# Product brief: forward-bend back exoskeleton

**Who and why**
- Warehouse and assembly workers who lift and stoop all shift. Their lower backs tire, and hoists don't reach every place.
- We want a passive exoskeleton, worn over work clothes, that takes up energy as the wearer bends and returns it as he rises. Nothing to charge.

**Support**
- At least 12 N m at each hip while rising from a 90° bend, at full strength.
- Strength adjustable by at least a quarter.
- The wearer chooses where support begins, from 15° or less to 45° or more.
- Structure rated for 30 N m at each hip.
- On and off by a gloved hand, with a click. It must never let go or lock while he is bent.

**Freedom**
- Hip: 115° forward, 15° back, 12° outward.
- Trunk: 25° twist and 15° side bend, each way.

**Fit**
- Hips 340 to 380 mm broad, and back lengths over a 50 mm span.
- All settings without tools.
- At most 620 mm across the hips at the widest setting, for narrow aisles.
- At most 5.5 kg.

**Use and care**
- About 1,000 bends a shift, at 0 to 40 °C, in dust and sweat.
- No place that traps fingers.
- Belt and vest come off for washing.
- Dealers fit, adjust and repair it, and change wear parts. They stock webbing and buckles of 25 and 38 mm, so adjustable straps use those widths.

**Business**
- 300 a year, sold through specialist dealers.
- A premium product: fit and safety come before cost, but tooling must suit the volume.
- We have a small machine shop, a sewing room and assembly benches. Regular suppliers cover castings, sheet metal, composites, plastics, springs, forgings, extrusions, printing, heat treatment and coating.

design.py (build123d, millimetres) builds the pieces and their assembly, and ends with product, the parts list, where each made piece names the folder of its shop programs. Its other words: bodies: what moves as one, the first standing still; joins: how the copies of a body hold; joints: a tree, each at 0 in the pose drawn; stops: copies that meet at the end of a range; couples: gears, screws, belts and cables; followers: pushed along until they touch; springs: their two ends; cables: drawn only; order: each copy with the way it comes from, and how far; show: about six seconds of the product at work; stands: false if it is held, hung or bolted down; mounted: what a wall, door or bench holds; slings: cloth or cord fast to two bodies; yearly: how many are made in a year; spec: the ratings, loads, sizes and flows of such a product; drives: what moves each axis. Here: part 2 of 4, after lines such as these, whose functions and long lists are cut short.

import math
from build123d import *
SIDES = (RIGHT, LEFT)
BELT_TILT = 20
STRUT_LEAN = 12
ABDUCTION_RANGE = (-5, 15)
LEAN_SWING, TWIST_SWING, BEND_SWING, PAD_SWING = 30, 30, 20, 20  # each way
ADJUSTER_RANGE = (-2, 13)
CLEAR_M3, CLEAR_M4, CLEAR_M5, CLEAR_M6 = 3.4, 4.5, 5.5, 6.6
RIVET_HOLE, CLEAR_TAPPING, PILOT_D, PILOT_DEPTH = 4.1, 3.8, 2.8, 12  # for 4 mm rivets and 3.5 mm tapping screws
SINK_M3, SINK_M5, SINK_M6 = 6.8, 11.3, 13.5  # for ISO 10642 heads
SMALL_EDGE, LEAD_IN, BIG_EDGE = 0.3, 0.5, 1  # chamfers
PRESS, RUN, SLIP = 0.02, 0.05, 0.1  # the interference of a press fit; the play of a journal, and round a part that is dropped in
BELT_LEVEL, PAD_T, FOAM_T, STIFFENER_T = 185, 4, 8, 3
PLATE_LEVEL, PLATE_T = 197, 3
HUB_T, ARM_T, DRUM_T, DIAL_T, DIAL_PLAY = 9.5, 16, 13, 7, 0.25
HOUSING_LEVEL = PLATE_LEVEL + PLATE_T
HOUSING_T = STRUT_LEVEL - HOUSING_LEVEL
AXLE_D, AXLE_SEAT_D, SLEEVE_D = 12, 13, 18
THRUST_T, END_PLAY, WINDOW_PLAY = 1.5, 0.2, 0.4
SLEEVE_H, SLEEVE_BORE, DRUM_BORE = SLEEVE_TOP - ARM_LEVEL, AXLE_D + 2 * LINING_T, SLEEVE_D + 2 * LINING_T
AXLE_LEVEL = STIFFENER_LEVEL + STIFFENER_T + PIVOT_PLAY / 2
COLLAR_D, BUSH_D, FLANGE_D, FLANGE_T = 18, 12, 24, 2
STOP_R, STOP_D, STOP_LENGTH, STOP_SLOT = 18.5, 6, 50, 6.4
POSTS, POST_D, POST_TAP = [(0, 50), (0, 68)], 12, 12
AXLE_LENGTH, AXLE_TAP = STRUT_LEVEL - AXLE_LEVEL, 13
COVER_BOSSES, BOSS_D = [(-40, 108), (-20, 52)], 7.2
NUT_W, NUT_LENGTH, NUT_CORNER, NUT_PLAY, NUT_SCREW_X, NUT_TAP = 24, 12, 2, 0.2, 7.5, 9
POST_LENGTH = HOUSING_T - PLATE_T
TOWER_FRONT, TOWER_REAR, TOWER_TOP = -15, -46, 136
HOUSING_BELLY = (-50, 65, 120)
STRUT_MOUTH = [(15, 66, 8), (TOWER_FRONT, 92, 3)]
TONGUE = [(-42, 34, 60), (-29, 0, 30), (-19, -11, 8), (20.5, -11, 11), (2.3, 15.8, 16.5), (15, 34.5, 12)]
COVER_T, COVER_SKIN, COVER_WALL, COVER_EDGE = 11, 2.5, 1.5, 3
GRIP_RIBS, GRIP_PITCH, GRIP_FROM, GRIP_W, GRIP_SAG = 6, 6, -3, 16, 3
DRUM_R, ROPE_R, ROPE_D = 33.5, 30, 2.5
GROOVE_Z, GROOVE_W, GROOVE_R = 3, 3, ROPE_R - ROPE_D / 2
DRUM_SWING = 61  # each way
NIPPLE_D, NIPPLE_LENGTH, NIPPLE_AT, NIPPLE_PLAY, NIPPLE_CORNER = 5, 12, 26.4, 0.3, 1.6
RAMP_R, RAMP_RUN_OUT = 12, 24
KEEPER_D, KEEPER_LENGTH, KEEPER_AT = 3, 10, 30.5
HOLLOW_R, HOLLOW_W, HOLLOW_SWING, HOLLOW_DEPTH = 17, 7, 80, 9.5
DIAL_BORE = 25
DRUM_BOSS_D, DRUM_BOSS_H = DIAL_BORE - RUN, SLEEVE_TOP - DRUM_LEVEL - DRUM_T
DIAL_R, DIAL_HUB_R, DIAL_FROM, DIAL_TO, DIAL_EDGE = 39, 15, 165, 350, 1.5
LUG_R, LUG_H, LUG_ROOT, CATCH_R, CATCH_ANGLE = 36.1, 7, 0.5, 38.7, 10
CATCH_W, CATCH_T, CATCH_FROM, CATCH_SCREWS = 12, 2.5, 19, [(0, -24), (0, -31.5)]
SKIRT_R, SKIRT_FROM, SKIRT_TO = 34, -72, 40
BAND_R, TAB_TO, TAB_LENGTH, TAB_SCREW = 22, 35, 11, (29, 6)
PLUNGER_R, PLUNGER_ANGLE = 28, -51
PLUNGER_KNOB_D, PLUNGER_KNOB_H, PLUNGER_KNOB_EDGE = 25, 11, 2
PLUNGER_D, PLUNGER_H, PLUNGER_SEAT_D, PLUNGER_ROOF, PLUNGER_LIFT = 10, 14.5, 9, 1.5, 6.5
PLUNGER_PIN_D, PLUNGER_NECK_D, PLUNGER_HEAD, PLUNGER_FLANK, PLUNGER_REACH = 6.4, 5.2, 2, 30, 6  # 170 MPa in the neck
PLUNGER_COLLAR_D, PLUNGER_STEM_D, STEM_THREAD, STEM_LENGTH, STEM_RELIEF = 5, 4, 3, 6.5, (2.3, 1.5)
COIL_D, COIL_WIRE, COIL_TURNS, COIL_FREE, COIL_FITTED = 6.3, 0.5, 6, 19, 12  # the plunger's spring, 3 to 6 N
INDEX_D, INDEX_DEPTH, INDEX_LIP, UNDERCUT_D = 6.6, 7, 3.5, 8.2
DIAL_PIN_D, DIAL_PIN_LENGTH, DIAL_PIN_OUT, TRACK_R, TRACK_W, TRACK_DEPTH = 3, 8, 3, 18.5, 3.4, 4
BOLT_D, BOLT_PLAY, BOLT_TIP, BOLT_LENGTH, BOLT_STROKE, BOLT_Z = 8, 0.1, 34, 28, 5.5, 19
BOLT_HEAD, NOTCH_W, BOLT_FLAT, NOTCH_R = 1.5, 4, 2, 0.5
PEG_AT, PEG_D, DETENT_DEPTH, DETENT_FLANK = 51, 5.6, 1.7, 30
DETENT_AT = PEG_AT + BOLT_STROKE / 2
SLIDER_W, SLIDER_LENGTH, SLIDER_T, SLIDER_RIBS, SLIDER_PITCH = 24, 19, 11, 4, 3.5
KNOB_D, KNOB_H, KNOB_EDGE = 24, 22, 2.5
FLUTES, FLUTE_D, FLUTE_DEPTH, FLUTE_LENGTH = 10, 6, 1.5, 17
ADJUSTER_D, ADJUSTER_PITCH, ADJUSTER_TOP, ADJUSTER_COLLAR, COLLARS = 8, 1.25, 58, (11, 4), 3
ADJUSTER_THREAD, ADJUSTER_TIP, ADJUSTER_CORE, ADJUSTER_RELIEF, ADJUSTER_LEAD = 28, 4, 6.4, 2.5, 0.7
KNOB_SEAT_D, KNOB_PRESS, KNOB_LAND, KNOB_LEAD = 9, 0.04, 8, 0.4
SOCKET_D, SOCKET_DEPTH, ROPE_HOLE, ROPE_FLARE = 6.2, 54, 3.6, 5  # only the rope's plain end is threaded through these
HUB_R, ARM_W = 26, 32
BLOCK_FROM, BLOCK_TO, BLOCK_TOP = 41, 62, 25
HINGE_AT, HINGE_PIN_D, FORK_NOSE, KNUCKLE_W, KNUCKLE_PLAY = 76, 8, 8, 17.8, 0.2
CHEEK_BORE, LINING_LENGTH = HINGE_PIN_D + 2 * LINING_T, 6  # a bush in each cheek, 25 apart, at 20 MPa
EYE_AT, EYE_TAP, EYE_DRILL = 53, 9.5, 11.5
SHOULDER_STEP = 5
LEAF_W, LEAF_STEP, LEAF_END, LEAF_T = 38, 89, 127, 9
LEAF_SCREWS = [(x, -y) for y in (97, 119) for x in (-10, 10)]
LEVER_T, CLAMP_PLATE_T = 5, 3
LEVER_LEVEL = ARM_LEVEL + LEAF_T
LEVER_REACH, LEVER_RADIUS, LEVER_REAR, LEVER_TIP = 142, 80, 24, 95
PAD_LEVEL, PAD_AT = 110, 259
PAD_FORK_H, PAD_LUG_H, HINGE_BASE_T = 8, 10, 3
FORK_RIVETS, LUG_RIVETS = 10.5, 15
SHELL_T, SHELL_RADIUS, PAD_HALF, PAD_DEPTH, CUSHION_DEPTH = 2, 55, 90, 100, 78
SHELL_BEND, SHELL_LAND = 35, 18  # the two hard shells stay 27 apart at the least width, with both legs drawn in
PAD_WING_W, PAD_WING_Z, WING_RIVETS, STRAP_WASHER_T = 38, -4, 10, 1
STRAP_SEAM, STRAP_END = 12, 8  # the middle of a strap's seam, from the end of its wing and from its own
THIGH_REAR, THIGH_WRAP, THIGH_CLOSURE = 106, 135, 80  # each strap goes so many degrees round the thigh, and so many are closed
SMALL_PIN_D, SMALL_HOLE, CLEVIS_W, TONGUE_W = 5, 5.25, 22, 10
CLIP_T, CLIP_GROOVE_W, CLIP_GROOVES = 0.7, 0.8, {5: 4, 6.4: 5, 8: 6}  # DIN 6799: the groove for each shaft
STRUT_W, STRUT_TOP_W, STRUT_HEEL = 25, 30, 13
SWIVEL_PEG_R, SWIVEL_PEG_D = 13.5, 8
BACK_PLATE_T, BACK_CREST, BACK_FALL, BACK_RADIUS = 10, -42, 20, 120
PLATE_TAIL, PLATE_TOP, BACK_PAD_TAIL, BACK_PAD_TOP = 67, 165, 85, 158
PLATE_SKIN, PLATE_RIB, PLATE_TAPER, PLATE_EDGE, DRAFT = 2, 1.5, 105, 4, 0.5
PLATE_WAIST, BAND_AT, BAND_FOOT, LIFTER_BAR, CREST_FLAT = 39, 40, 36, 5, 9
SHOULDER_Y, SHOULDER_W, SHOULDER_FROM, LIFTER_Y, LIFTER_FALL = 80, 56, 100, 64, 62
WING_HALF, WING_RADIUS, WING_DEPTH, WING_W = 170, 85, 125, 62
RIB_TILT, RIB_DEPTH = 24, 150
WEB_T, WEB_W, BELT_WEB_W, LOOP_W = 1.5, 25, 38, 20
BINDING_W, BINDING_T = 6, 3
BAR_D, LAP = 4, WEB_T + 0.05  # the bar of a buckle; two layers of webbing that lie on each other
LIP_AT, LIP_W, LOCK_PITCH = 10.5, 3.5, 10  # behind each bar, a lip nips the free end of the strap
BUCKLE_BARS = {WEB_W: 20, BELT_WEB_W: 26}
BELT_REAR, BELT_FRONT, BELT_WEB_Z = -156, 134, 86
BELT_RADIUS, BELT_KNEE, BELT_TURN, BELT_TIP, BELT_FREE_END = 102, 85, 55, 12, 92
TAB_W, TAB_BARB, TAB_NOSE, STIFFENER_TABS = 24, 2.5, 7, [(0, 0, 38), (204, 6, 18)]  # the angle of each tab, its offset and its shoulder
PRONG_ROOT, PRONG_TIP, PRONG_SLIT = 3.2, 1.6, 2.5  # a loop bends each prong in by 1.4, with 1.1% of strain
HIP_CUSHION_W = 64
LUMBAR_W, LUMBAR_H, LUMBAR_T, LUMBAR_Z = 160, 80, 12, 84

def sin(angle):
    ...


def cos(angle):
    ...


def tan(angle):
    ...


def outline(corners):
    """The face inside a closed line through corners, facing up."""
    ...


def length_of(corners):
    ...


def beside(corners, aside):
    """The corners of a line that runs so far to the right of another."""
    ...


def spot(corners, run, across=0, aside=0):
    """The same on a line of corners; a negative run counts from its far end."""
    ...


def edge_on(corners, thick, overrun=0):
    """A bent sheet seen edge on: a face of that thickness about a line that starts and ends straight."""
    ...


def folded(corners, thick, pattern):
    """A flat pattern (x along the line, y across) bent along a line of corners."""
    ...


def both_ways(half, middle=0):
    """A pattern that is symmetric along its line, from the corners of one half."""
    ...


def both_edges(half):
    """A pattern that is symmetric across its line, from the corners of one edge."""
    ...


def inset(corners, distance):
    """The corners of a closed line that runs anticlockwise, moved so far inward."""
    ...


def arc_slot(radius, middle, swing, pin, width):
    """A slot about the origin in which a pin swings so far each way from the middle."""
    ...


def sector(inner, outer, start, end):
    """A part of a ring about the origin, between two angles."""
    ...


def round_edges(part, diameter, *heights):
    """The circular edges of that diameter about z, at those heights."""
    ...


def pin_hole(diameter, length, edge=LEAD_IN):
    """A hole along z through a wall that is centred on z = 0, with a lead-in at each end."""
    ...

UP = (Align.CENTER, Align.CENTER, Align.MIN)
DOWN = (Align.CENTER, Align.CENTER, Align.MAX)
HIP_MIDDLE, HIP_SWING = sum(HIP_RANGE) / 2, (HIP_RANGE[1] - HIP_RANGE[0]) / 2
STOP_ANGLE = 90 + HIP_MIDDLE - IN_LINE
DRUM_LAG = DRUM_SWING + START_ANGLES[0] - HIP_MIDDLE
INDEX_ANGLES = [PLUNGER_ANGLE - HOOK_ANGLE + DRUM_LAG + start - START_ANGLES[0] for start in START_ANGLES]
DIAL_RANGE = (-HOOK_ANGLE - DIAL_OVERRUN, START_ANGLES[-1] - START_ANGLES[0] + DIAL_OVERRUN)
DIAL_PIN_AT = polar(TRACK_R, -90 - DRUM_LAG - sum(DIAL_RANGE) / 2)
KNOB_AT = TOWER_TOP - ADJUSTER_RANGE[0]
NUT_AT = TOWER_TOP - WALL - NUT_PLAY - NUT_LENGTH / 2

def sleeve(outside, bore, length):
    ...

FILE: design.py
def make_right_cover():
    """Lies over the strut's end; its ribbed tongue covers the hub of the dial."""
    rim = [*STRUT_MOUTH, (TOWER_FRONT, TOWER_TOP, 5), (TOWER_REAR, TOWER_TOP, 5), HOUSING_BELLY, *TONGUE]
    with BuildPart() as cover:
        extrude(outline(rim), COVER_T)
        fillet(cover.edges().group_by(Axis.Z)[-1], COVER_EDGE)
        extrude(outline(inset(rim, COVER_WALL)), COVER_T - COVER_SKIN, mode=Mode.SUBTRACT)
        with Locations((0, POSTS[0][1], 0)):
            Box(STRUT_W + 0.8, 60, COVER_T - COVER_SKIN, align=(Align.CENTER, Align.MIN, Align.MIN), mode=Mode.SUBTRACT)
        with BuildSketch(Plane.XY.offset(COVER_T)):
            for k in range(GRIP_RIBS):
                y, width = GRIP_FROM + GRIP_PITCH * k, GRIP_W + 2 * k
                SlotArc(Edge.make_three_point_arc((-width, y), (-width / 2, y - GRIP_SAG), (0, y)), 2)
        extrude(amount=-0.8, mode=Mode.SUBTRACT)
        with Locations(*[(x, y, -HOUSING_T) for x, y in COVER_BOSSES]):
            Cylinder(BOSS_D / 2, HOUSING_T + COVER_T - COVER_SKIN, align=UP)
            Cylinder(PILOT_D / 2, PILOT_DEPTH, align=UP, mode=Mode.SUBTRACT)
    return cover.part


def make_left_cover():
    return mirror(make_right_cover(), Plane.YZ)


def make_axle():
    """Pressed into the hip plate up to its collar; the strut is screwed on its other end."""
    with BuildPart() as axle:
        Cylinder(COLLAR_D / 2, PLATE_LEVEL - AXLE_LEVEL, align=UP)
        Cylinder(AXLE_SEAT_D / 2, HOUSING_LEVEL - SMALL_EDGE - AXLE_LEVEL, align=UP)
        Cylinder((AXLE_D - RUN) / 2, AXLE_LENGTH, align=UP)
        chamfer(round_edges(axle, COLLAR_D, 0) + round_edges(axle, AXLE_D - RUN, AXLE_LENGTH), LEAD_IN)
        Hole(2.5)
        with Locations((0, 0, 0), (0, 0, AXLE_LENGTH - AXLE_TAP)):
            Cylinder(3, AXLE_TAP, align=UP, mode=Mode.SUBTRACT)
    return axle.part


def make_post():
    with BuildPart() as post:
        Cylinder(POST_D / 2, POST_LENGTH, align=UP)
        chamfer(post.edges().filter_by(GeomType.CIRCLE), LEAD_IN)
        Hole(2.1)
        with Locations((0, 0, 0), (0, 0, POST_LENGTH - POST_TAP)):
            Cylinder(2.5, POST_TAP, align=UP, mode=Mode.SUBTRACT)
    return post.part


ARM_LENGTH = HINGE_AT + FORK_NOSE
FORK_GAP = [((KNUCKLE_W + KNUCKLE_PLAY) / 2, -ARM_LENGTH, 3), ((KNUCKLE_W + KNUCKLE_PLAY) / 2, -BLOCK_TO, 3.5)]


def arm_outline():
    with BuildSketch(mode=Mode.PRIVATE) as sketch:
        Circle(HUB_R)
        add(outline(both_ways([(ARM_W / 2, 0), (ARM_W / 2, -ARM_LENGTH, 1), *FORK_GAP])))
        fillet([v for v in sketch.vertices() if abs(abs(v.X) - ARM_W / 2) < 1e-6 and v.Y > -HUB_R], 10)
    return sketch.face()


def arm_block():
    return outline(both_ways([(ARM_W / 2, -BLOCK_FROM, 3), (ARM_W / 2, -BLOCK_TO, 3)]))


def arm_fork():
    return outline(both_ways([(ARM_W / 2, -BLOCK_FROM), (ARM_W / 2, -ARM_LENGTH, 1), *FORK_GAP]))


def arm_stop_slot():
    return arc_slot(STOP_R, 90, HIP_SWING, STOP_D, STOP_SLOT)


def slider_slot():
    return outline(both_ways([(PEG_D / 2 + 0.2, -PEG_AT + PEG_D / 2, PEG_D / 2 + 0.2), (PEG_D / 2 + 0.2, -PEG_AT - BOLT_STROKE - PEG_D / 2, PEG_D / 2 + 0.2)]))


BOLT_AXIS = Plane((0, 0, BOLT_Z), x_dir=(1, 0, 0), z_dir=(0, -1, 0))
HINGE_AXIS = Plane((0, -HINGE_AT, ARM_T / 2), x_dir=(0, 1, 0), z_dir=(1, 0, 0))
DETENT_AXIS = Plane((0, -DETENT_AT, BOLT_Z), x_dir=(0, 1, 0), z_dir=(1, 0, 0))
KEEPER_PORTS = [polar(KEEPER_AT, -90 - side * DRUM_LAG) for side in SIDES]


def make_thigh_arm():
    """Hangs along -y. The ends of its arc slot stop the hip, and the corners of its fork stop the leg's spread."""
    with BuildPart() as arm:
        extrude(arm_outline(), HUB_T)
        extrude(arm_fork(), ARM_T)
        extrude(arm_block(), BLOCK_TOP)
        Cylinder((SLEEVE_D - RUN) / 2, SLEEVE_H, align=UP)
        chamfer(round_edges(arm, SLEEVE_D - RUN, SLEEVE_H), LEAD_IN)
        with Locations((0, 0, SLEEVE_H / 2)):
            add(pin_hole(SLEEVE_BORE, SLEEVE_H), mode=Mode.SUBTRACT)
        extrude(arm_stop_slot(), HUB_T, dir=(0, 0, 1), mode=Mode.SUBTRACT)
        with Locations(BOLT_AXIS.offset(BLOCK_TO)):
            CounterSinkHole(BOLT_D / 2, BOLT_D / 2 + LEAD_IN, BLOCK_TO - BLOCK_FROM, 90)
        extrude(Plane.XY.offset(BOLT_Z) * slider_slot(), BLOCK_TOP - BOLT_Z, mode=Mode.SUBTRACT)
        with Locations(HINGE_AXIS):
            add(pin_hole(CHEEK_BORE, ARM_W), mode=Mode.SUBTRACT)
        with Locations(DETENT_AXIS):
            Cylinder(2.5, ARM_W / 2, align=UP, mode=Mode.SUBTRACT)
        with Locations((0, -EYE_AT)):
            Cylinder(2.5, EYE_TAP, align=UP, mode=Mode.SUBTRACT)
            Cylinder(2.1, EYE_DRILL, align=UP, mode=Mode.SUBTRACT)
        with Locations(*KEEPER_PORTS):  # the rope's keeper is screwed in through one of these
            Hole(CLEAR_M3 / 2)
    return arm.part


BOLT_R = (BOLT_D - BOLT_PLAY) / 2
DETENT_GROOVES = (DETENT_AT, DETENT_AT - BOLT_STROKE)
NOTCH_AT = BOLT_TIP + BOLT_HEAD + NOTCH_W / 2


def make_bolt():
    """z runs out from the hip axis. The catch bears in a notch behind its head, which so locks it in while the spring is loaded.
    The two V grooves of the detent meet in a crest, so that it springs to on or to off."""
    with BuildPart() as bolt:
        with Locations((0, 0, BOLT_TIP)):
            Cylinder(BOLT_R, BOLT_LENGTH, align=UP)
        chamfer(bolt.edges().filter_by(GeomType.CIRCLE), SMALL_EDGE)
        with BuildSketch(Plane.XZ):
            with Locations(*[(way * (BOLT_FLAT + BOLT_D / 2), NOTCH_AT) for way in (-1, 1)]):
                RectangleRounded(BOLT_D, NOTCH_W, NOTCH_R)
            with Locations(*[(BOLT_R - DETENT_DEPTH, z) for z in DETENT_GROOVES]):
                add(outline([(0, 0), polar(BOLT_D, DETENT_FLANK - 90), polar(BOLT_D, 90 - DETENT_FLANK)]))
        extrude(amount=BOLT_D, both=True, mode=Mode.SUBTRACT)
        with Locations(Plane.XZ * Pos(0, PEG_AT)):
            Hole(1.5, BOLT_D)
    return bolt.part


SLIDER_Z = BLOCK_TOP + 0.3
SLIDER_SCREW_Z = SLIDER_Z + 2.5


def make_slider():
    """The on-off switch, in the thigh arm's coordinates. It stands 5 above the dial, and is ribbed for the thumb."""
    with BuildPart() as slider:
        with BuildSketch(Plane.XY.offset(SLIDER_Z)):
            with Locations((0, -PEG_AT)):
                RectangleRounded(SLIDER_W, SLIDER_LENGTH, 5)
        extrude(amount=SLIDER_T)
        fillet(slider.edges().group_by(Axis.Z)[-1], 3)
        with Locations((0, -PEG_AT, SLIDER_Z + SLIDER_T)):
            with GridLocations(0, SLIDER_PITCH, 1, SLIDER_RIBS):
                Box(SLIDER_W, 1.5, 2, mode=Mode.SUBTRACT)
        with Locations((0, -PEG_AT, BOLT_Z)):
            Cylinder(PEG_D / 2, SLIDER_Z - BOLT_Z, align=UP)
        with Locations(BOLT_AXIS):
            Hole(BOLT_R, HINGE_AT)
        with Locations((0, -PEG_AT, SLIDER_Z + SLIDER_T)):
            CounterBoreHole(1.6, 3, SLIDER_Z + SLIDER_T - SLIDER_SCREW_Z)
    return slider.part


def drum_blank():
    with BuildPart() as drum:
        with BuildSketch(Plane.XZ):
            Rectangle(DRUM_R, DRUM_T, align=(Align.MIN, Align.MIN))
            Rectangle(DRUM_BOSS_D / 2, DRUM_T + DRUM_BOSS_H, align=(Align.MIN, Align.MIN))
            with Locations((GROOVE_R + DRUM_R / 2, GROOVE_Z)):
                SlotOverall(DRUM_R, GROOVE_W, mode=Mode.SUBTRACT)
        revolve(axis=Axis.Z)
        Hole(DRUM_BORE / 2)
        chamfer(round_edges(drum, 2 * DRUM_R, DRUM_T) + round_edges(drum, DRUM_BORE, 0) + round_edges(drum, DRUM_BOSS_D, DRUM_T + DRUM_BOSS_H), LEAD_IN)
    return drum.part


def drum_stop_slot():
    return arc_slot(STOP_R, 90, DRUM_SWING, STOP_D, STOP_SLOT)


def drum_hollow():
    return arc_slot(HOLLOW_R, -90, HOLLOW_SWING, HOLLOW_W, HOLLOW_W)


def dial_track():
    """Its ends stop the dial's pin, on either hip."""
    return arc_slot(TRACK_R, -90, (DIAL_RANGE[1] - DIAL_RANGE[0]) / 2, DIAL_PIN_D, TRACK_W)


NIPPLE_DEPTH = GROOVE_Z + NIPPLE_D / 2 + NIPPLE_PLAY
RAMP_FLAT = NIPPLE_AT - ROPE_D / 2
RAMP_ANGLE = math.degrees(math.acos((RAMP_FLAT - RAMP_R) / (GROOVE_R + RUN - RAMP_R)))
RAMP_END = Vector(polar(GROOVE_R + RUN, RAMP_ANGLE - 90)) + Vector(polar(RAMP_RUN_OUT, RAMP_ANGLE))
RAMP_KNEE = (RAMP_FLAT - RAMP_R) * tan(RAMP_ANGLE) + RAMP_R * tan(RAMP_ANGLE / 2)
RAMP_LINE = both_ways([(RAMP_END.X, RAMP_END.Y), (RAMP_KNEE, -RAMP_FLAT, RAMP_R)])


def rope_ramp():
    """The rope leaves its nipple straight, and rises into the groove over a round blend, on either hip."""
    return outline([*RAMP_LINE, (-RAMP_END.X, -2 * DRUM_R), (RAMP_END.X, -2 * DRUM_R)])


def nipple_pocket():
    """The nipple goes in from the rim, and bears with its end on one wall; the keeper is screwed in across the mouth."""
    floor = NIPPLE_AT - NIPPLE_D / 2 - NIPPLE_CORNER - SLIP
    return outline(both_ways([(NIPPLE_LENGTH / 2 + NIPPLE_PLAY, -y, NIPPLE_CORNER) for y in (floor, DRUM_R + NIPPLE_D)]))


INDEX_HOLES = [polar(PLUNGER_R, angle) for start in INDEX_ANGLES for angle in (start, 180 - start)]


def make_drum():
    """Winds the rope, and carries the dial on its boss. One end of its arc slot rests on the stop pin and keeps the spring's preload."""
    with BuildPart() as drum:
        add(drum_blank())
        extrude(drum_stop_slot(), DRUM_T, dir=(0, 0, 1), mode=Mode.SUBTRACT)
        extrude(drum_hollow(), HOLLOW_DEPTH, dir=(0, 0, 1), mode=Mode.SUBTRACT)
        extrude(Plane.XY.offset(GROOVE_Z) * rope_ramp(), GROOVE_W / 2, both=True, mode=Mode.SUBTRACT)
        extrude(nipple_pocket(), NIPPLE_DEPTH, dir=(0, 0, 1), mode=Mode.SUBTRACT)
        with Locations((0, -KEEPER_AT)):
            Hole(KEEPER_D / 2)
        extrude(Plane.XY.offset(DRUM_T) * dial_track(), TRACK_DEPTH, dir=(0, 0, -1), mode=Mode.SUBTRACT)
        with Locations(*[(x, y, DRUM_T) for x, y in INDEX_HOLES]):
            CounterSinkHole(INDEX_D / 2, INDEX_D / 2 + SMALL_EDGE, INDEX_DEPTH, 90)
        with Locations(*[(x, y, DRUM_T - INDEX_LIP) for x, y in INDEX_HOLES]):
            Cylinder(UNDERCUT_D / 2, INDEX_DEPTH - INDEX_LIP, align=DOWN, mode=Mode.SUBTRACT)
    return drum.part


def dial_outline():
    with BuildSketch(mode=Mode.PRIVATE) as sketch:
        add(sector(DIAL_HUB_R / 2, DIAL_R, DIAL_FROM, DIAL_TO))
        Circle(DIAL_HUB_R)
        for reach, radius in ((DIAL_R, BIG_EDGE), (DIAL_HUB_R, 4.5)):
            fillet([sketch.vertices().sort_by_distance(polar(reach, angle))[0] for angle in (DIAL_FROM, DIAL_TO)], radius)
    return sketch.face()


def catch_strip(play=0):
    return outline(both_ways([((CATCH_W + play) / 2, play / 2 - CATCH_FROM, 3), ((CATCH_W + play) / 2, -DIAL_R - 4, 3)]))


def catch_outline():
    with BuildSketch(mode=Mode.PRIVATE) as sketch:
        add(catch_strip())
        Circle(CATCH_R, mode=Mode.INTERSECT)
    return sketch.face()


def lug_outline():
    """Each of its ends lies flat in the notch of the bolt of one hip."""
    end = [Vector(BOLT_FLAT, -y).rotate(Axis.Z, -CATCH_ANGLE) for y in (CATCH_FROM, 2 * CATCH_R)]
    with BuildSketch(mode=Mode.PRIVATE) as sketch:
        Circle(CATCH_R)
        Circle(LUG_R, mode=Mode.SUBTRACT)
        add(outline(both_ways([(point.X, point.Y) for point in end])), mode=Mode.INTERSECT)
    return sketch.face()


def make_catch():
    """Hardened, and let into the underside of the dial, which is z = 0; it hangs along -y from the hip axis."""
    with BuildPart() as catch:
        extrude(catch_outline(), CATCH_T, dir=(0, 0, 1))
        lug = extrude(lug_outline(), LUG_H, dir=(0, 0, -1))
        fillet([edge for edge in catch.edges().filter_by_position(Axis.Z, 0, 0) if lug.distance_to(edge @ 0.5) < 1e-3], LUG_ROOT)
        with Locations(*[Pos(x, y) * Rot(180, 0, 0) for x, y in CATCH_SCREWS]):
            CounterSinkHole(CLEAR_M3 / 2, SINK_M3 / 2, CATCH_T, 90)
    return catch.part


DIAL_ENDS = [(DIAL_FROM, 1), (DIAL_TO, -1)]  # each end of the dial, and the way into it
CATCH_POCKET = catch_strip(SLIP).rotate(Axis.Z, CATCH_ANGLE)
CATCH_HOLES = [Vector(screw).rotate(Axis.Z, CATCH_ANGLE) for screw in CATCH_SCREWS]
GUARD_HOLES = [Vector(TAB_SCREW[0], way * TAB_SCREW[1]).rotate(Axis.Z, angle) for angle, way in DIAL_ENDS]


def guard_tabs(play=0):
    corners = [(BAND_R - play, -6), (TAB_TO + play, -6), (TAB_TO + play, TAB_LENGTH + play), (BAND_R - play, TAB_LENGTH + play)]
    return [outline([(x, way * y, 3) for x, y in corners]).rotate(Axis.Z, angle) for angle, way in DIAL_ENDS]


def make_right_dial():
    with BuildPart() as dial:
        Cylinder(DIAL_R, DIAL_T, align=UP)
        chamfer(round_edges(dial, 2 * DIAL_R, DIAL_T), DIAL_EDGE)
        extrude(dial_outline(), DIAL_T, dir=(0, 0, 1), mode=Mode.INTERSECT)
        with Locations((0, 0, DIAL_T)):
            CounterBoreHole(DIAL_BORE / 2, BAND_R, THRUST_T)
        chamfer(round_edges(dial, DIAL_BORE, 0), LEAD_IN)
        extrude([CATCH_POCKET, *guard_tabs(2 * SLIP)], CATCH_T, dir=(0, 0, 1), mode=Mode.SUBTRACT)
        with Locations(*CATCH_HOLES, *GUARD_HOLES):
            Hole(1.5)  # M3
        with Locations(DIAL_PIN_AT):
            Hole((DIAL_PIN_D - PRESS) / 2)
        with Locations(polar(PLUNGER_R, PLUNGER_ANGLE)):
            Hole(PLUNGER_SEAT_D / 2)
    return dial.part


def make_left_dial():
    return mirror(make_right_dial(), Plane.YZ)


def make_right_dial_guard():
    """Closes the dial to a full ring round the thrust washer, so that no edge of it shears past housing or cover.
    Its skirt follows the catch, and keeps the bolt out until the wearer stands up again."""
    with BuildPart() as guard:
        extrude(sector(BAND_R, DIAL_R, DIAL_TO + 0.5, DIAL_FROM + 359.5), DIAL_T, dir=(0, 0, 1))
        chamfer(guard.edges().group_by(Axis.Z)[-1].sort_by(SortBy.LENGTH)[-1], DIAL_EDGE)
        extrude(guard_tabs(), CATCH_T, dir=(0, 0, 1))
        extrude(sector(SKIRT_R, CATCH_R, SKIRT_FROM, SKIRT_TO), LUG_H, dir=(0, 0, -1))
        with Locations(*[Pos(hole) * Rot(180, 0, 0) for hole in GUARD_HOLES]):
            CounterSinkHole(CLEAR_M3 / 2, SINK_M3 / 2, CATCH_T, 90)
    return guard.part


def make_left_dial_guard():
    return mirror(make_right_dial_guard(), Plane.YZ)


# The plunger: z = 0 is the dial's outer face

PLUNGER_BORE, PLUNGER_CEILING = PLUNGER_PIN_D + SLIP, PLUNGER_H - PLUNGER_ROOF
PLUNGER_TIP, COIL_SEAT = -DIAL_T - DIAL_PLAY - PLUNGER_REACH, PLUNGER_CEILING - COIL_FITTED
PLUNGER_NECK = PLUNGER_TIP + PLUNGER_HEAD + (PLUNGER_PIN_D - PLUNGER_NECK_D) / 2 * tan(PLUNGER_FLANK)


def make_plunger_body():
    """Pressed into the dial. It is slim, and holds the knob above the cover, so that no finger is caught between them."""
    with BuildPart() as body:
        Cylinder(PLUNGER_D / 2, PLUNGER_H, align=UP)
        Cylinder((PLUNGER_SEAT_D + KNOB_PRESS) / 2, DIAL_T, align=DOWN)
        chamfer(round_edges(body, PLUNGER_SEAT_D + KNOB_PRESS, -DIAL_T), SMALL_EDGE)
        with Locations(Pos(0, 0, -DIAL_T) * Rot(180, 0, 0)):
            CounterBoreHole((PLUNGER_STEM_D + 2 * SLIP) / 2, PLUNGER_BORE / 2, DIAL_T + PLUNGER_CEILING)
    return body.part


def make_plunger_pin():
    """Under load its head hooks 0.6 under the lip of the index hole, and it can't be drawn; without load the head's flank centres it.
    Its collar ends the lift."""
    with BuildPart() as pin:
        with Locations((0, 0, PLUNGER_TIP)):
            Cylinder(PLUNGER_PIN_D / 2, PLUNGER_HEAD, align=UP)
            Cylinder(PLUNGER_STEM_D / 2, PLUNGER_H - PLUNGER_TIP, align=UP)
        with Locations((0, 0, PLUNGER_NECK)):
            Cone(PLUNGER_PIN_D / 2, PLUNGER_NECK_D / 2, PLUNGER_NECK - PLUNGER_TIP - PLUNGER_HEAD, align=DOWN)
            Cylinder(PLUNGER_NECK_D / 2, -DIAL_T - PLUNGER_NECK, align=UP)
        with Locations((0, 0, COIL_SEAT)):
            Cylinder(PLUNGER_PIN_D / 2, COIL_SEAT + DIAL_T, align=DOWN)
            Cylinder(PLUNGER_COLLAR_D / 2, COIL_FITTED - PLUNGER_LIFT, align=UP)
        with Locations((0, 0, PLUNGER_H + STEM_LENGTH)):
            Cylinder(STEM_RELIEF[0] / 2, STEM_LENGTH, align=DOWN)
            Cylinder(STEM_THREAD / 2, STEM_LENGTH - STEM_RELIEF[1], align=DOWN)
        chamfer(round_edges(pin, PLUNGER_PIN_D, PLUNGER_TIP) + round_edges(pin, STEM_THREAD, PLUNGER_H + STEM_LENGTH), LEAD_IN)
    return pin.part


def make_plunger_spring():
    return sleeve(COIL_D, COIL_D - 2 * COIL_WIRE, COIL_FITTED)


KNOB_CONE = (PLUNGER_KNOB_D - PLUNGER_D) / 2


def make_plunger_knob():
    """Its underside is a cone, which leads a finger away from the cover; z = 0 rests on the plunger's body."""
    with BuildPart() as knob:
        Cone(PLUNGER_D / 2, PLUNGER_KNOB_D / 2, KNOB_CONE, align=UP)
        with Locations((0, 0, KNOB_CONE)):
            Cylinder(PLUNGER_KNOB_D / 2, PLUNGER_KNOB_H - KNOB_CONE, align=UP)
        fillet(round_edges(knob, PLUNGER_KNOB_D, PLUNGER_KNOB_H), PLUNGER_KNOB_EDGE)
        Cylinder(STEM_THREAD / 2, STEM_LENGTH + 1, align=UP, mode=Mode.SUBTRACT)
        Cylinder(1.25, STEM_LENGTH + 2, align=UP, mode=Mode.SUBTRACT)
    return knob.part


ADJUSTER_CLIP_Z = NUT_AT - NUT_LENGTH / 2 - KNOB_AT - ADJUSTER_RANGE[1]
COLLAR_PITCH = (ADJUSTER_TOP - KNOB_H - ADJUSTER_COLLAR[1]) / (COLLARS - 1)
ADJUSTER_END = -ADJUSTER_THREAD - ADJUSTER_TIP


def make_adjuster():
    """A hollow M8 screw in which the sheath ends; z = 0 is the underside of its knob."""
    with BuildPart() as adjuster:
        Cylinder(ADJUSTER_D / 2, ADJUSTER_TOP, align=UP)
        Cylinder((KNOB_SEAT_D - SLIP) / 2, KNOB_H, align=UP)
        with Locations((0, 0, KNOB_H)):
            Cylinder((KNOB_SEAT_D + KNOB_PRESS) / 2, KNOB_LAND, align=DOWN)
        with Locations(*[(0, 0, KNOB_H + k * COLLAR_PITCH) for k in range(COLLARS)]):
            Cylinder(ADJUSTER_COLLAR[0] / 2, ADJUSTER_COLLAR[1], align=UP)
        Cylinder(ADJUSTER_CORE / 2, -ADJUSTER_END, align=DOWN)
        with Locations((0, 0, -ADJUSTER_RELIEF)):
            Cylinder(ADJUSTER_D / 2, ADJUSTER_THREAD - ADJUSTER_RELIEF, align=DOWN)
        chamfer(round_edges(adjuster, ADJUSTER_D, -ADJUSTER_THREAD), ADJUSTER_LEAD)
        chamfer(round_edges(adjuster, KNOB_SEAT_D - SLIP, 0) + round_edges(adjuster, ADJUSTER_COLLAR[0], ADJUSTER_TOP), KNOB_LEAD)
        with Locations((0, 0, ADJUSTER_CLIP_Z)):
            Cylinder(ADJUSTER_D, CLIP_GROOVE_W, align=DOWN, mode=Mode.SUBTRACT)
            Cylinder(CLIP_GROOVES[ADJUSTER_CORE] / 2, CLIP_GROOVE_W, align=DOWN)
        with Locations((0, 0, ADJUSTER_TOP)):
            CounterBoreHole(ROPE_HOLE / 2, SOCKET_D / 2, SOCKET_DEPTH)
        chamfer(round_edges(adjuster, ROPE_HOLE, ADJUSTER_END), (ROPE_FLARE - ROPE_HOLE) / 2)
    return adjuster.part


FLUTE_R = KNOB_D / 2 - FLUTE_DEPTH + FLUTE_D / 2


def make_strength_knob():
    with BuildPart() as knob:
        Cylinder(KNOB_D / 2, KNOB_H, align=UP)
        Hole(KNOB_SEAT_D / 2)
        chamfer(round_edges(knob, KNOB_D, KNOB_H), KNOB_EDGE)
        chamfer(round_edges(knob, KNOB_D, 0) + round_edges(knob, KNOB_SEAT_D, KNOB_H), LEAD_IN)
        with Locations((0, 0, KNOB_H)):
            with PolarLocations(FLUTE_R, FLUTES):
                Hole(FLUTE_D / 2, FLUTE_LENGTH)
    return knob.part


# Leg: hinge, lever and pad

SHOULDERS = [HINGE_AT + FORK_NOSE * cos(angle) + ARM_T / 2 * sin(abs(angle)) for angle in ABDUCTION_RANGE]


def leaf_outline(shoulder):
    return outline(both_ways([(KNUCKLE_W / 2, -HINGE_AT + ARM_T / 2, 1.5), (KNUCKLE_W / 2, -shoulder, 2.8), (LEAF_W / 2, -shoulder, 1),
                              (LEAF_W / 2, -LEAF_END, 3)]))


def leaf_window():
    return outline(both_ways([(14, -102.5, 4.5), (14, -113.5, 4.5)]))


def make_hinge_leaf():
    """In the thigh arm's coordinates. Its two shoulders meet the arm's fork, one for each way."""
    with BuildPart() as leaf:
        extrude(leaf_outline(SHOULDERS[0]), SHOULDER_STEP)
        extrude(leaf_outline(SHOULDERS[1]), ARM_T)
        with Locations((0, -LEAF_STEP, LEAF_T)):
            Box(2 * LEAF_W, LEAF_END, ARM_T, align=(Align.CENTER, Align.MAX, Align.MIN), mode=Mode.SUBTRACT)
        extrude(leaf_window(), LEAF_T, mode=Mode.SUBTRACT)
        with Locations(*LEAF_SCREWS):
            Hole(2)
        with Locations(HINGE_AXIS):
            add(pin_hole(HINGE_PIN_D, KNUCKLE_W), mode=Mode.SUBTRACT)
    return leaf.part


def make_clamp_plate():
    with BuildPart() as plate:
        extrude(outline(both_ways([(LEAF_W / 2, -LEAF_STEP - 0.5, 2), (LEAF_W / 2, -LEAF_END, 2)])), CLAMP_PLATE_T)
        with Locations(*LEAF_SCREWS):
            Hole(CLEAR_M4 / 2)
    return plate.part


LEVER_LINE = [(-LEVER_REAR, -LEVER_LEVEL - LEVER_T / 2), (LEVER_REACH, -LEVER_LEVEL - LEVER_T / 2, LEVER_RADIUS), (LEVER_REACH, -LEVER_TIP)]
LEVER_LENGTH = length_of(LEVER_LINE)
LEVER_PATTERN = [(5, -LEAF_STEP - 0.5, 2), (1, -192, 55), (120, -251, 200), (LEVER_LENGTH - 45, -PAD_AT - 17, 150), (LEVER_LENGTH, -PAD_AT - 17, 10),
                 (LEVER_LENGTH, -PAD_AT + 17, 10),
                 (LEVER_LENGTH - 55, -PAD_AT + 17, 120), (118, -199, 200), (41, -146, 25), (43, -LEAF_STEP - 0.5, 2)]

LEVER_HOLES = [(x + LEVER_REAR, y, CLEAR_M4) for x, y in LEAF_SCREWS] + [(LEVER_LENGTH - PAD_LEVEL + LEVER_TIP, -PAD_AT + way * FORK_RIVETS, RIVET_HOLE) for way in (-1, 1)]


def make_right_lever():
    """Sweeps from the side of the thigh round to its front; x is forward, z up the leg."""
    with BuildPart() as lever:
        add(folded(LEVER_LINE, LEVER_T, LEVER_PATTERN))
        for run, across, diameter in LEVER_HOLES:
            with Locations(spot(LEVER_LINE, run, across)):
                Hole(diameter / 2, LEVER_T)
    return lever.part


def make_left_lever():
    return mirror(make_right_lever(), Plane.XZ)


def make_pad_fork():
    """Its origin is on the pad's pin, which lies along y. The corners of its cheeks stop the pad."""
    nose = 5
    corner = (PAD_LUG_H - HINGE_BASE_T - nose * cos(PAD_SWING)) / sin(PAD_SWING)
    base = PAD_FORK_H - HINGE_BASE_T
    with BuildPart() as fork:
        extrude(Plane.XZ * outline(both_edges([(-nose, corner), (base, corner + 2, 2), (base, FORK_RIVETS + 6.5, 1),
                                               (PAD_FORK_H, FORK_RIVETS + 6.5)])), CLEVIS_W / 2, both=True)
        with Locations((base, 0, 0)):
            Box(20, TONGUE_W + 0.5, 40, align=(Align.MAX, Align.CENTER, Align.CENTER), mode=Mode.SUBTRACT)
        with Locations(Plane.XZ):
            add(pin_hole(SMALL_HOLE, CLEVIS_W), mode=Mode.SUBTRACT)
        with Locations(*[Plane.YZ * Pos(0, way * FORK_RIVETS, PAD_FORK_H) for way in (-1, 1)]):
            Hole(RIVET_HOLE / 2, HINGE_BASE_T + 1)
    return fork.part


def make_pad_lug():
    with BuildPart() as lug:
        with BuildSketch(Plane.YZ.offset(-PAD_LUG_H)):
            RectangleRounded(CLEVIS_W, 2 * LUG_RIVETS + 12, 4)
            with GridLocations(0, 2 * LUG_RIVETS, 1, 2):
                Circle(RIVET_HOLE / 2, mode=Mode.SUBTRACT)
        extrude(amount=HINGE_BASE_T)
        extrude(Plane.XZ * outline(both_edges([(-PAD_LUG_H, 6.5), (4.6, 4, 3.8)])), TONGUE_W / 2, both=True)
        with Locations(Plane.XZ):
            add(pin_hole(SMALL_HOLE, TONGUE_W), mode=Mode.SUBTRACT)
    return lug.part


SHELL_FRONT = -PAD_LUG_H - SHELL_T / 2
LAND_FROM = SHELL_RADIUS * tan(SHELL_BEND / 2)
SHELL_SLANT = LAND_FROM + SHELL_LAND + SHELL_RADIUS * tan(45 - SHELL_BEND / 2)
SHELL_KNEE = (SHELL_FRONT, PAD_HALF - SHELL_SLANT * cos(SHELL_BEND), SHELL_RADIUS)


def on_land(run):
    """A point in the middle of the shell, so far along the flat land at its end."""
    return tuple(Vector(SHELL_KNEE[:2]) + Vector(polar(LAND_FROM + run, 90 + SHELL_BEND)))[:2]


PAD_KNEE = (*on_land(SHELL_SLANT - LAND_FROM), SHELL_RADIUS)
SHELL_LINE = both_edges([on_land(SHELL_LAND), SHELL_KNEE])
PAD_WING_LINE = beside([on_land(0), PAD_KNEE, (-PAD_DEPTH, PAD_HALF)], (SHELL_T + WEB_T) / 2)
CUSHION_LINE = beside(both_edges([(-CUSHION_DEPTH, PAD_HALF), PAD_KNEE, SHELL_KNEE]), -(SHELL_T + FOAM_T) / 2)
CUSHION_TAPE_LINE = beside(both_edges([on_land(SHELL_LAND / 4), SHELL_KNEE]), -(SHELL_T + WEB_T) / 2)
SHELL_MIDDLE, CUSHION_MIDDLE = length_of(SHELL_LINE) / 2, length_of(CUSHION_LINE) / 2
SHELL_PATTERN = both_ways([(SHELL_MIDDLE, 24, 6), (SHELL_MIDDLE, -54, 14), (45, -58, 60)], SHELL_MIDDLE)
CUSHION_PATTERN = both_ways([(CUSHION_MIDDLE, 29, 12), (CUSHION_MIDDLE, -45, 14), (60, -63, 60)], CUSHION_MIDDLE)
PAD_WING_HOLES = [(SHELL_LAND / 2, way * WING_RIVETS, RIVET_HOLE) for way in (-1, 1)]
SHELL_HOLES = [(SHELL_MIDDLE, way * LUG_RIVETS, RIVET_HOLE) for way in (-1, 1)]
SHELL_HOLES += [(end, PAD_WING_Z + across, diameter) for run, across, diameter in PAD_WING_HOLES for end in (run, 2 * SHELL_MIDDLE - run)]


def make_pad_shell():
    """Covers only the front of the thigh; all that lies between the legs is soft."""
    with BuildPart() as shell:
        add(folded(SHELL_LINE, SHELL_T, SHELL_PATTERN))
        for run, across, diameter in SHELL_HOLES:
            with Locations(spot(SHELL_LINE, run, across)):
                Hole(diameter / 2, SHELL_T)
    return shell.part


def padding(line, thick, pattern, holes=()):
    with BuildPart() as pad:
        add(folded(line, thick, pattern))
        for run, across, diameter in holes:
            with Locations(spot(line, run, across)):
                Hole(diameter / 2, thick)
    return pad.part


def webbing(line, width=WEB_W, holes=()):
    with BuildPart() as strap:
        extrude(edge_on(line, WEB_T), width / 2, both=True)
        for run, across, diameter in holes:
            with Locations(spot(line, run, across)):
                Hole(diameter / 2, WEB_T)
    return strap.part


def make_thigh_cushion():
    return padding(CUSHION_LINE, FOAM_T, CUSHION_PATTERN)


def make_pad_wing():
    """Wide webbing, riveted to each end of the shell, that leads a strap round the side of the thigh."""
    return webbing(PAD_WING_LINE, PAD_WING_W, PAD_WING_HOLES)


STRAP_HALF = PAD_HALF + (SHELL_T - WEB_T) / 2
THIGH_MIDDLE = Vector(STRAP_HALF - THIGH_REAR, WEB_T)


def round_thigh(layer, start, sweep, lead=1):
    """A line that goes round the back of the thigh from one angle, so many layers outside the closure; the origin is between the seams."""
    radius, ahead = STRAP_HALF + layer * WEB_T, math.copysign(90, sweep)

    def at(angle, reach, run=0):
        return tuple(THIGH_MIDDLE + Vector(polar(reach, angle)) + Vector(polar(run, angle + ahead)))[:2]

    corners = [(*at(start + sweep * part, radius / cos(sweep / 4)), radius) for part in (0.25, 0.75)]
    return [at(start, radius, -lead), *corners, at(start + sweep, radius, 1)]


THIGH_STRAP_LINE = round_thigh(1, 270, -THIGH_WRAP, STRAP_END - THIGH_MIDDLE.X)
UNDER_STRAP_LINE = round_thigh(-1, 90, THIGH_WRAP, STRAP_END - THIGH_MIDDLE.X)
CLOSURE_LINE = round_thigh(0, 180 - THIGH_CLOSURE / 2, THIGH_CLOSURE)


def make_thigh_strap():
    """Sewn to the outer wing. It closes on the under strap with 130 of hook and loop tape, of which 80 are enough."""
    return webbing(THIGH_STRAP_LINE)


def make_under_strap():
    return webbing(UNDER_STRAP_LINE)


# Vest: x up the spine, y out of the back, z to the wearer's right


def back_line(tail, top, depth):
    """The line of a layer so far under the back plate's face."""
    return beside([(BACK_CREST - tail * cos(BACK_FALL), -tail * sin(BACK_FALL)), (BACK_CREST, 0, BACK_RADIUS), (top, 0)], depth)


BACK_PAD_LINE = back_line(BACK_PAD_TAIL, BACK_PAD_TOP, BACK_PLATE_T + PAD_T / 2)
BACK_PAD_PIVOT = length_of(BACK_PAD_LINE) - BACK_PAD_TOP
BACK_PAD_EDGE = both_edges([(0, 86, 15), (62, 86, 30), (BACK_PAD_PIVOT - 10, 50, 70), (BACK_PAD_PIVOT + 70, 62, 120),
                            (BACK_PAD_PIVOT + 125, 92, 30), (BACK_PAD_PIVOT + BACK_PAD_TOP, 92, 15)])
BACK_PAD_PATTERN = inset(BACK_PAD_EDGE, BINDING_W)
PLATE_FOOT, BAND_X = (BACK_CREST - run * cos(BACK_FALL) for run in (PLATE_TAIL, BAND_AT))
WAIST_FROM, WAIST_TO = BAND_X - WEB_W / 2 - 1, BAND_X + WEB_W / 2 + 4
BACK_PLATE_PLAN = both_edges([(PLATE_FOOT, 44, 5), (WAIST_FROM, 44, 3), (WAIST_FROM, PLATE_WAIST, 1), (WAIST_TO, PLATE_WAIST, 1), (WAIST_TO, 44, 3),
                              (15, 43, 120), (95, 54, 120), (135, 86, 25), (PLATE_TOP, 86, 8)])
PLATE_RIBS = [((PLATE_FOOT, way * 17), (127, way * 17)) for way in (-1, 1)] + [((PLATE_FOOT, way * 28), (PLATE_TOP, way * 45)) for way in (-1, 1)]
PLATE_RIBS += [((x, -90), (x, 90)) for x in (-21, 21, 56, 127)]
PLATE_REACH = 40  # from its face to below its tail


def under_back_line(line):
    """All that lies under a line along the back."""
    with BuildPart(mode=Mode.PRIVATE) as region:
        extrude(outline([*line, (line[-1][0], -2 * PLATE_REACH), (line[0][0], -2 * PLATE_REACH)]), 150, both=True)
    return region.part


def under_plate(depth):
    return under_back_line(back_line(2 * PLATE_TAIL, PLATE_TOP + 30, depth))


def under_ribs():
    """The ribs end on a few flats, on which the mould parts, and run out toward the top of the plate."""
    tail, (x, y, _), _ = back_line(2 * PLATE_TAIL, PLATE_TOP, BACK_PLATE_T)
    crest = [(x - CREST_FLAT * cos(BACK_FALL), y - CREST_FLAT * sin(BACK_FALL)), (x + CREST_FLAT, y)]
    return under_back_line([tail, *crest, (PLATE_TAPER, -BACK_PLATE_T), (PLATE_TOP - 10, -PLATE_EDGE), (PLATE_TOP + 30, -PLATE_EDGE)])


def drafted(corners):
    """A prism under a plan of the back plate that widens toward the wearer."""
    foot = Plane.XZ.offset(PLATE_REACH) * outline(inset(corners, -PLATE_REACH * tan(2 * DRAFT)))
    return Solid.extrude_taper(foot, (0, PLATE_REACH, 0), 2 * DRAFT)


def back_plate_blank():
    with BuildPart() as blank:
        add(drafted(BACK_PLATE_PLAN))
        add(under_plate(0), mode=Mode.INTERSECT)
        add(under_ribs(), mode=Mode.SUBTRACT)
    return blank.part


def back_plate_openings():
    """The pivot, the slot that stops the side bend, and the slots for webbing and air."""
    with BuildSketch(Plane.XZ, mode=Mode.PRIVATE) as sketch:
        Circle(BUSH_D / 2 + 0.15)
        add(arc_slot(SWIVEL_PEG_R, 0, BEND_SWING, SWIVEL_PEG_D, SWIVEL_PEG_D + 0.6))
        with Locations((28, 0), (44, 0), (136, 26), (153, 26), (136, -26), (153, -26)):
            SlotOverall(WEB_W + 3, 5, rotation=90)
        with Locations(*[(PLATE_TOP - LIFTER_BAR - 2.5, side * LIFTER_Y) for side in SIDES]):
            RectangleRounded(5, WEB_W + 3, 1.5)
        with Locations((90, 0)):
            SlotOverall(50, 9)
    return sketch.sketch.faces()


def make_back_plate():
    """Moulded, with a rim and ribs on its hidden side. A band round its waist and the two lifters hold it to the vest."""
    with BuildPart() as hollow:
        add(drafted(inset(BACK_PLATE_PLAN, PLATE_SKIN)))
        add(under_plate(PLATE_SKIN), mode=Mode.INTERSECT)
        with BuildSketch(Plane.XZ):
            for start, end in PLATE_RIBS:
                SlotCenterPoint((Vector(start) + Vector(end)) / 2, end, PLATE_RIB)
        extrude(amount=PLATE_REACH, taper=DRAFT, mode=Mode.SUBTRACT)
        floors = hollow.faces().filter_by(lambda face: face.normal_at().Y > 0.5)
        walls = (hollow.faces() - floors).edges()
        fillet([edge for edge in floors.edges() if edge in walls], PLATE_SKIN / 4)
        with BuildSketch(Plane.XZ):
            Circle(FLANGE_D / 2 + 2)
        extrude(amount=STIFFENER_T, mode=Mode.SUBTRACT)
    with BuildPart() as plate:
        add(back_plate_blank())
        add(hollow.part, mode=Mode.SUBTRACT)
        extrude(back_plate_openings(), STIFFENER_T, dir=(0, -1, 0), mode=Mode.SUBTRACT)
    return plate.part


def make_back_pad():
    return padding(BACK_PAD_LINE, PAD_T, BACK_PAD_PATTERN)


BAND_HIGH, BAND_RAMP = BACK_PLATE_T + WEB_T / 2, PLATE_WAIST + WEB_T + 4.5
PLATE_BAND_LINE = both_ways([(-BAND_RAMP - BAND_FOOT, WEB_T / 2), (-BAND_RAMP, WEB_T / 2, 2.5), (-PLATE_WAIST - WEB_T, BAND_HIGH, 2.5)])


def make_plate_band():
    """Sewn to the back pad; the plate's tail is tucked through it."""
    return webbing(PLATE_BAND_LINE)


SHOULDER_DEPTH = -BACK_PLATE_T - 1.5 * PAD_T
SHOULDER_LINE = [(SHOULDER_FROM, SHOULDER_DEPTH), (160, SHOULDER_DEPTH, 55), (174, -130, 160), (141, -258)]
SHOULDER_PATTERN = both_edges([(0, SHOULDER_W / 2, 10), (length_of(SHOULDER_LINE) - 110, SHOULDER_W / 2, 200),
                               (length_of(SHOULDER_LINE), SHOULDER_W / 2 - 8, 16)])


def make_shoulder_pad():
    return padding(SHOULDER_LINE, PAD_T, SHOULDER_PATTERN)


SHOULDER_FOAM_LINE = beside(SHOULDER_LINE, (PAD_T + FOAM_T) / 2)
SHOULDER_FOAM_PATTERN = both_edges([(0, SHOULDER_W / 2 - 2, 10), (length_of(SHOULDER_FOAM_LINE) - 110, SHOULDER_W / 2 - 2, 200),
                                    (length_of(SHOULDER_FOAM_LINE) - 3, SHOULDER_W / 2 - 10, 14)])
BACK_FOAM_PATTERN = both_edges([(-18, 46, 12), (SHOULDER_FROM - 20, 58, 20), (SHOULDER_FROM - 2, 48, 10), (140, 48, 20)])
BACK_FOAM_T = PAD_T + FOAM_T


def make_shoulder_cushion():
    return padding(SHOULDER_FOAM_LINE, FOAM_T, SHOULDER_FOAM_PATTERN)


def make_back_cushion():
    with BuildPart() as cushion:
        extrude(outline(BACK_FOAM_PATTERN), BACK_FOAM_T)
    return cushion.part


ACROSS = Plane.YZ.location
WING = spot(BACK_PAD_LINE, WING_W / 2, 0, PAD_T).location * ACROSS
WING_LINE = [(-WING_HALF, WING_DEPTH), (-WING_HALF, 0, WING_RADIUS), (WING_HALF, 0, WING_RADIUS), (WING_HALF, WING_DEPTH)]
WING_EDGE = both_ways([(110, -WING_W / 2, 200), (length_of(WING_LINE) / 2, -22, 20), (length_of(WING_LINE) / 2, 22, 20), (110, WING_W / 2, 200)],
                      length_of(WING_LINE) / 2)
WING_PATTERN = inset(WING_EDGE, BINDING_W)


def make_side_wings():
    """One band that crosses the back and wraps both sides of the ribs."""
    return padding(WING_LINE, PAD_T, WING_PATTERN)


HOOK = (BAR_D + WEB_T) / 2


def round_bar(bar, level, free_end):
    """The last corners of webbing that comes along -x at y = level, turns round a buckle's bar at x = bar, and lies back on itself under the lip."""
    return [(bar - HOOK, level, HOOK), (bar - HOOK, level + 2 * HOOK, HOOK), (bar + 4, level + 2 * HOOK, 3), (bar + 9, level + LAP, 3), (free_end, level + LAP)]


def rolled_end(x, level, length, side=1, radius=5):
    """The last corners of webbing that comes along +x at y = level and is rolled up to one side at x."""
    top = level + side * 2 * radius
    return [(x, level, radius), (x, top, radius), (x - length, top, radius), (x - length, level + side * (radius - 2))]


RIB = WING * Pos(0, WING_DEPTH - 20, 0) * Rot(-RIB_TILT, 0, 0)
RIB_HALF = WING_HALF + (PAD_T + WEB_T) / 2
FREE_END = SHOULDER_Y - WEB_W / 2 - 2
RIB_STRAP_LINE = [(RIB_HALF, -12), (RIB_HALF, RIB_DEPTH, 70), *round_bar(BUCKLE_BARS[WEB_W], RIB_DEPTH, FREE_END)]


def make_rib_strap():
    return webbing(RIB_STRAP_LINE)


def flat_point(place, frame):
    """Where a place lies in the plane of a strap."""
    position = (frame.inverse() * place).position
    return (position.X, position.Y)


def on_shoulder(run):
    """A place in the webbing that lies on the shoulder pad: x down the chest, z off the chest."""
    return spot(SHOULDER_LINE, run, 0, -(PAD_T + WEB_T) / 2).location * Rot(180, 0, 0)


# Each ladder lock hangs by its first bar in a sewn loop; the strap is reeved round its second bar, and pulled tight by its free end
PAD_END = on_shoulder(length_of(SHOULDER_LINE))
FRONT_LOCK = PAD_END * Pos(8, 0, 0) * Rot(90, 0, 0)
LOCK_LOOP_LINE = [(-x, *rest) for x, *rest in [(53, 0), *round_bar(0, 0, 48)]]
FRONT_STRAP_LINE = [flat_point(RIB * Pos(0, RIB_DEPTH + WEB_T, -WEB_W / 2), FRONT_LOCK), (*flat_point(RIB * Pos(0, RIB_DEPTH + WEB_T, 40), FRONT_LOCK), 60),
                    (36, 0, 10), *round_bar(LOCK_PITCH, 0, 0)[:-1], *rolled_end(115, LAP, 20)]
LIFTER_REACH, LIFTER_TURN = 26, HOOK + LAP
LIFTER_LOCK = Pos(PLATE_TOP - LIFTER_BAR / 2, -PLATE_EDGE / 2, 0) * Rot(0, 0, -LIFTER_FALL) * Pos(LIFTER_REACH, -HOOK, 0)
LIFTER_LOOP_LINE = [(7 - LIFTER_REACH, 0), (HOOK, 0, HOOK), (HOOK, 2 * HOOK, HOOK), (-8, 2 * HOOK, 10), (6 - LIFTER_REACH, HOOK + LIFTER_TURN, 10),
                    (-LIFTER_REACH - LIFTER_TURN, HOOK + LIFTER_TURN, LIFTER_TURN), (-LIFTER_REACH - LIFTER_TURN, -LAP, LIFTER_TURN), (-4, -LAP)]
LIFTER_END = on_shoulder(95)
LIFTER_LINE = [flat_point(LIFTER_END * Pos(66, 0, 0), LIFTER_LOCK), (*flat_point(LIFTER_END * Pos(28, 0, 0), LIFTER_LOCK), 12), (34, 0, 12),
               *round_bar(LOCK_PITCH, 0, 48)]
CHEST = on_shoulder(-65) * ACROSS
CHEST_STRAP_LINE = [(SHOULDER_Y + 15, 0), *round_bar(BUCKLE_BARS[WEB_W], 0, FREE_END)]


def make_front_strap():
    """Runs from the rib strap up the chest to the lock on the shoulder pad; its free end hangs down, and is rolled up."""
    return webbing(FRONT_STRAP_LINE)


def make_lock_loop():
    return webbing(LOCK_LOOP_LINE)


def make_lifter_strap():
    return webbing(LIFTER_LINE)


def make_lifter_loop():
    """Passes through a slot of the back plate."""
    return webbing(LIFTER_LOOP_LINE)


def make_chest_strap():
    return webbing(CHEST_STRAP_LINE)


BELT_TAIL_KINK = 36
BELT_TAIL_LINE = [polar(44, 180 - BELT_TAIL_KINK), (0, 0, 20), *rolled_end(92, 0, 50, side=-1, radius=6)]
SEAT_TAIL_LINE = [(0, 0), (48, 0)]


def make_belt_tail():
    """A pull tab, sewn across the free end of the belt's webbing."""
    return webbing(BELT_TAIL_LINE, BELT_WEB_W)


def make_seat_tail():
    """A pull tab, sewn across the free end of the seat strap."""
    return webbing(SEAT_TAIL_LINE)


# Belt: x forward, y to the left, z up from the hip axis

BELT_HALF = BELT_LEVEL + PAD_T / 2
BELT_END = Vector(BELT_KNEE, BELT_HALF) + Vector(polar(BELT_RADIUS * tan(BELT_TURN / 2) + BELT_TIP, -BELT_TURN))
BELT_LINE = both_edges([(BELT_END.X, BELT_END.Y), (BELT_KNEE, BELT_HALF, BELT_RADIUS), (BELT_REAR, BELT_HALF, BELT_RADIUS)])[::-1]
BELT_MIDDLE = length_of(BELT_LINE) / 2
BELT_HIP = BELT_HALF - BELT_REAR - BELT_RADIUS * (2 - math.pi / 2)
BELT_PATTERN = both_ways([(135, 45, 100), (228, 14, 40), (268, -62, 34), (345, -28, 40), (368, 56, 20), (BELT_MIDDLE, 60, 18),
                          (BELT_MIDDLE, 116, 18), (305, 125, 200), (170, 102, 200)], BELT_MIDDLE)
BELT_HOLES = [(BELT_MIDDLE + way * BELT_HIP, 0, FLANGE_D + 2) for way in (-1, 1)]
BUCKLE_X = BELT_FRONT + (PAD_T + WEB_T) / 2
BELT_FLANK = [(BELT_HALF, -10), (BELT_HALF, BELT_KNEE, BELT_RADIUS), (BELT_HALF - (BELT_FRONT - BELT_KNEE) * tan(BELT_TURN), BELT_FRONT, 60), (0, BELT_FRONT)]
BELT_WEB_LINE = [*beside(BELT_FLANK, (PAD_T + WEB_T) / 2)[:-1], *round_bar(BUCKLE_BARS[BELT_WEB_W], BUCKLE_X, BELT_FREE_END)]
LOOP_TURN = (STIFFENER_T + WEB_T) / 2
BELT_LOOP_LINE = both_ways([(0.5, -WEB_T / 2), (TAB_W / 2 + LOOP_TURN, -WEB_T / 2, LOOP_TURN), (TAB_W / 2 + LOOP_TURN, STIFFENER_T + WEB_T / 2, LOOP_TURN)])
HIP_CUSHION_PATTERN = both_edges([(way * HIP_CUSHION_W / 2, HIP_CUSHION_W / 2, 28) for way in (-1, 1)])
TAB_PLACES = [Rot(0, 0, angle) * Pos(offset, shoulder) for angle, offset, shoulder in STIFFENER_TABS]
LUMBAR_PATTERN = both_edges([(-LUMBAR_W / 2, LUMBAR_H / 2, 18), (LUMBAR_W / 2, LUMBAR_H / 2, 18)])


def make_belt_pad():
    """Its ends meet at a girth of 870."""
    return padding(BELT_LINE, PAD_T, BELT_PATTERN, BELT_HOLES)


def make_lumbar_pad():
    with BuildPart() as pad:
        extrude(outline(LUMBAR_PATTERN), LUMBAR_T)
    return pad.part


def make_belt_webbing():
    """Sewn on at the hip only, so that it draws the ends of the pad together under the buckle."""
    return webbing(BELT_WEB_LINE, BELT_WEB_W)


def make_hip_cushion():
    """Lies between the pivot and the wearer's hip bone."""
    with BuildPart() as cushion:
        extrude(outline(HIP_CUSHION_PATTERN), FOAM_T)
    return cushion.part


def make_belt_loop():
    """Both its ends are turned under, and sewn down into the pad."""
    return webbing(BELT_LOOP_LINE, LOOP_W)


def make_belt_stiffener():
    """Its two tabs are pushed through loops on the belt. Each has a stiff tongue between two barbed prongs, which spring in to pass,
    and are pinched to take the belt off for washing. The ends of its arc slot stop the frame's lean."""
    def tab(place, reach):
        edge, catch, nose, root = TAB_W / 2, LOOP_W + 0.3, LOOP_W + TAB_NOSE, -PRONG_SLIT / 2
        prong = [(edge, 0, 1), (edge, catch, 0.5), (edge + TAB_BARB, catch, 0.5), (edge - 0.2, nose, 0.6), (edge - PRONG_TIP, nose, 0.6)]
        slit = [(edge - PRONG_ROOT, root, 1.2), (edge - PRONG_ROOT - PRONG_SLIT, root, 1.2), (edge - PRONG_TIP - PRONG_SLIT, nose, 3)]
        half = [(reach, 0, 4), *prong, *slit]
        return [(*flat_point(place * Pos(x, y), Location()), radius) for x, y, radius in both_ways(half)]

    upper, lower = TAB_PLACES
    with BuildPart() as stiffener:
        extrude(outline([*tab(upper, 24), (-29, 5, 30), *tab(lower, 24)]), STIFFENER_T)
        Hole(BUSH_D / 2 + 0.15)
        extrude(arc_slot(STOP_R, STOP_ANGLE + STRUT_LEAN + BELT_TILT, LEAN_SWING, STOP_D, STOP_D + 0.6), STIFFENER_T, dir=(0, 0, 1), mode=Mode.SUBTRACT)
    return stiffener.part
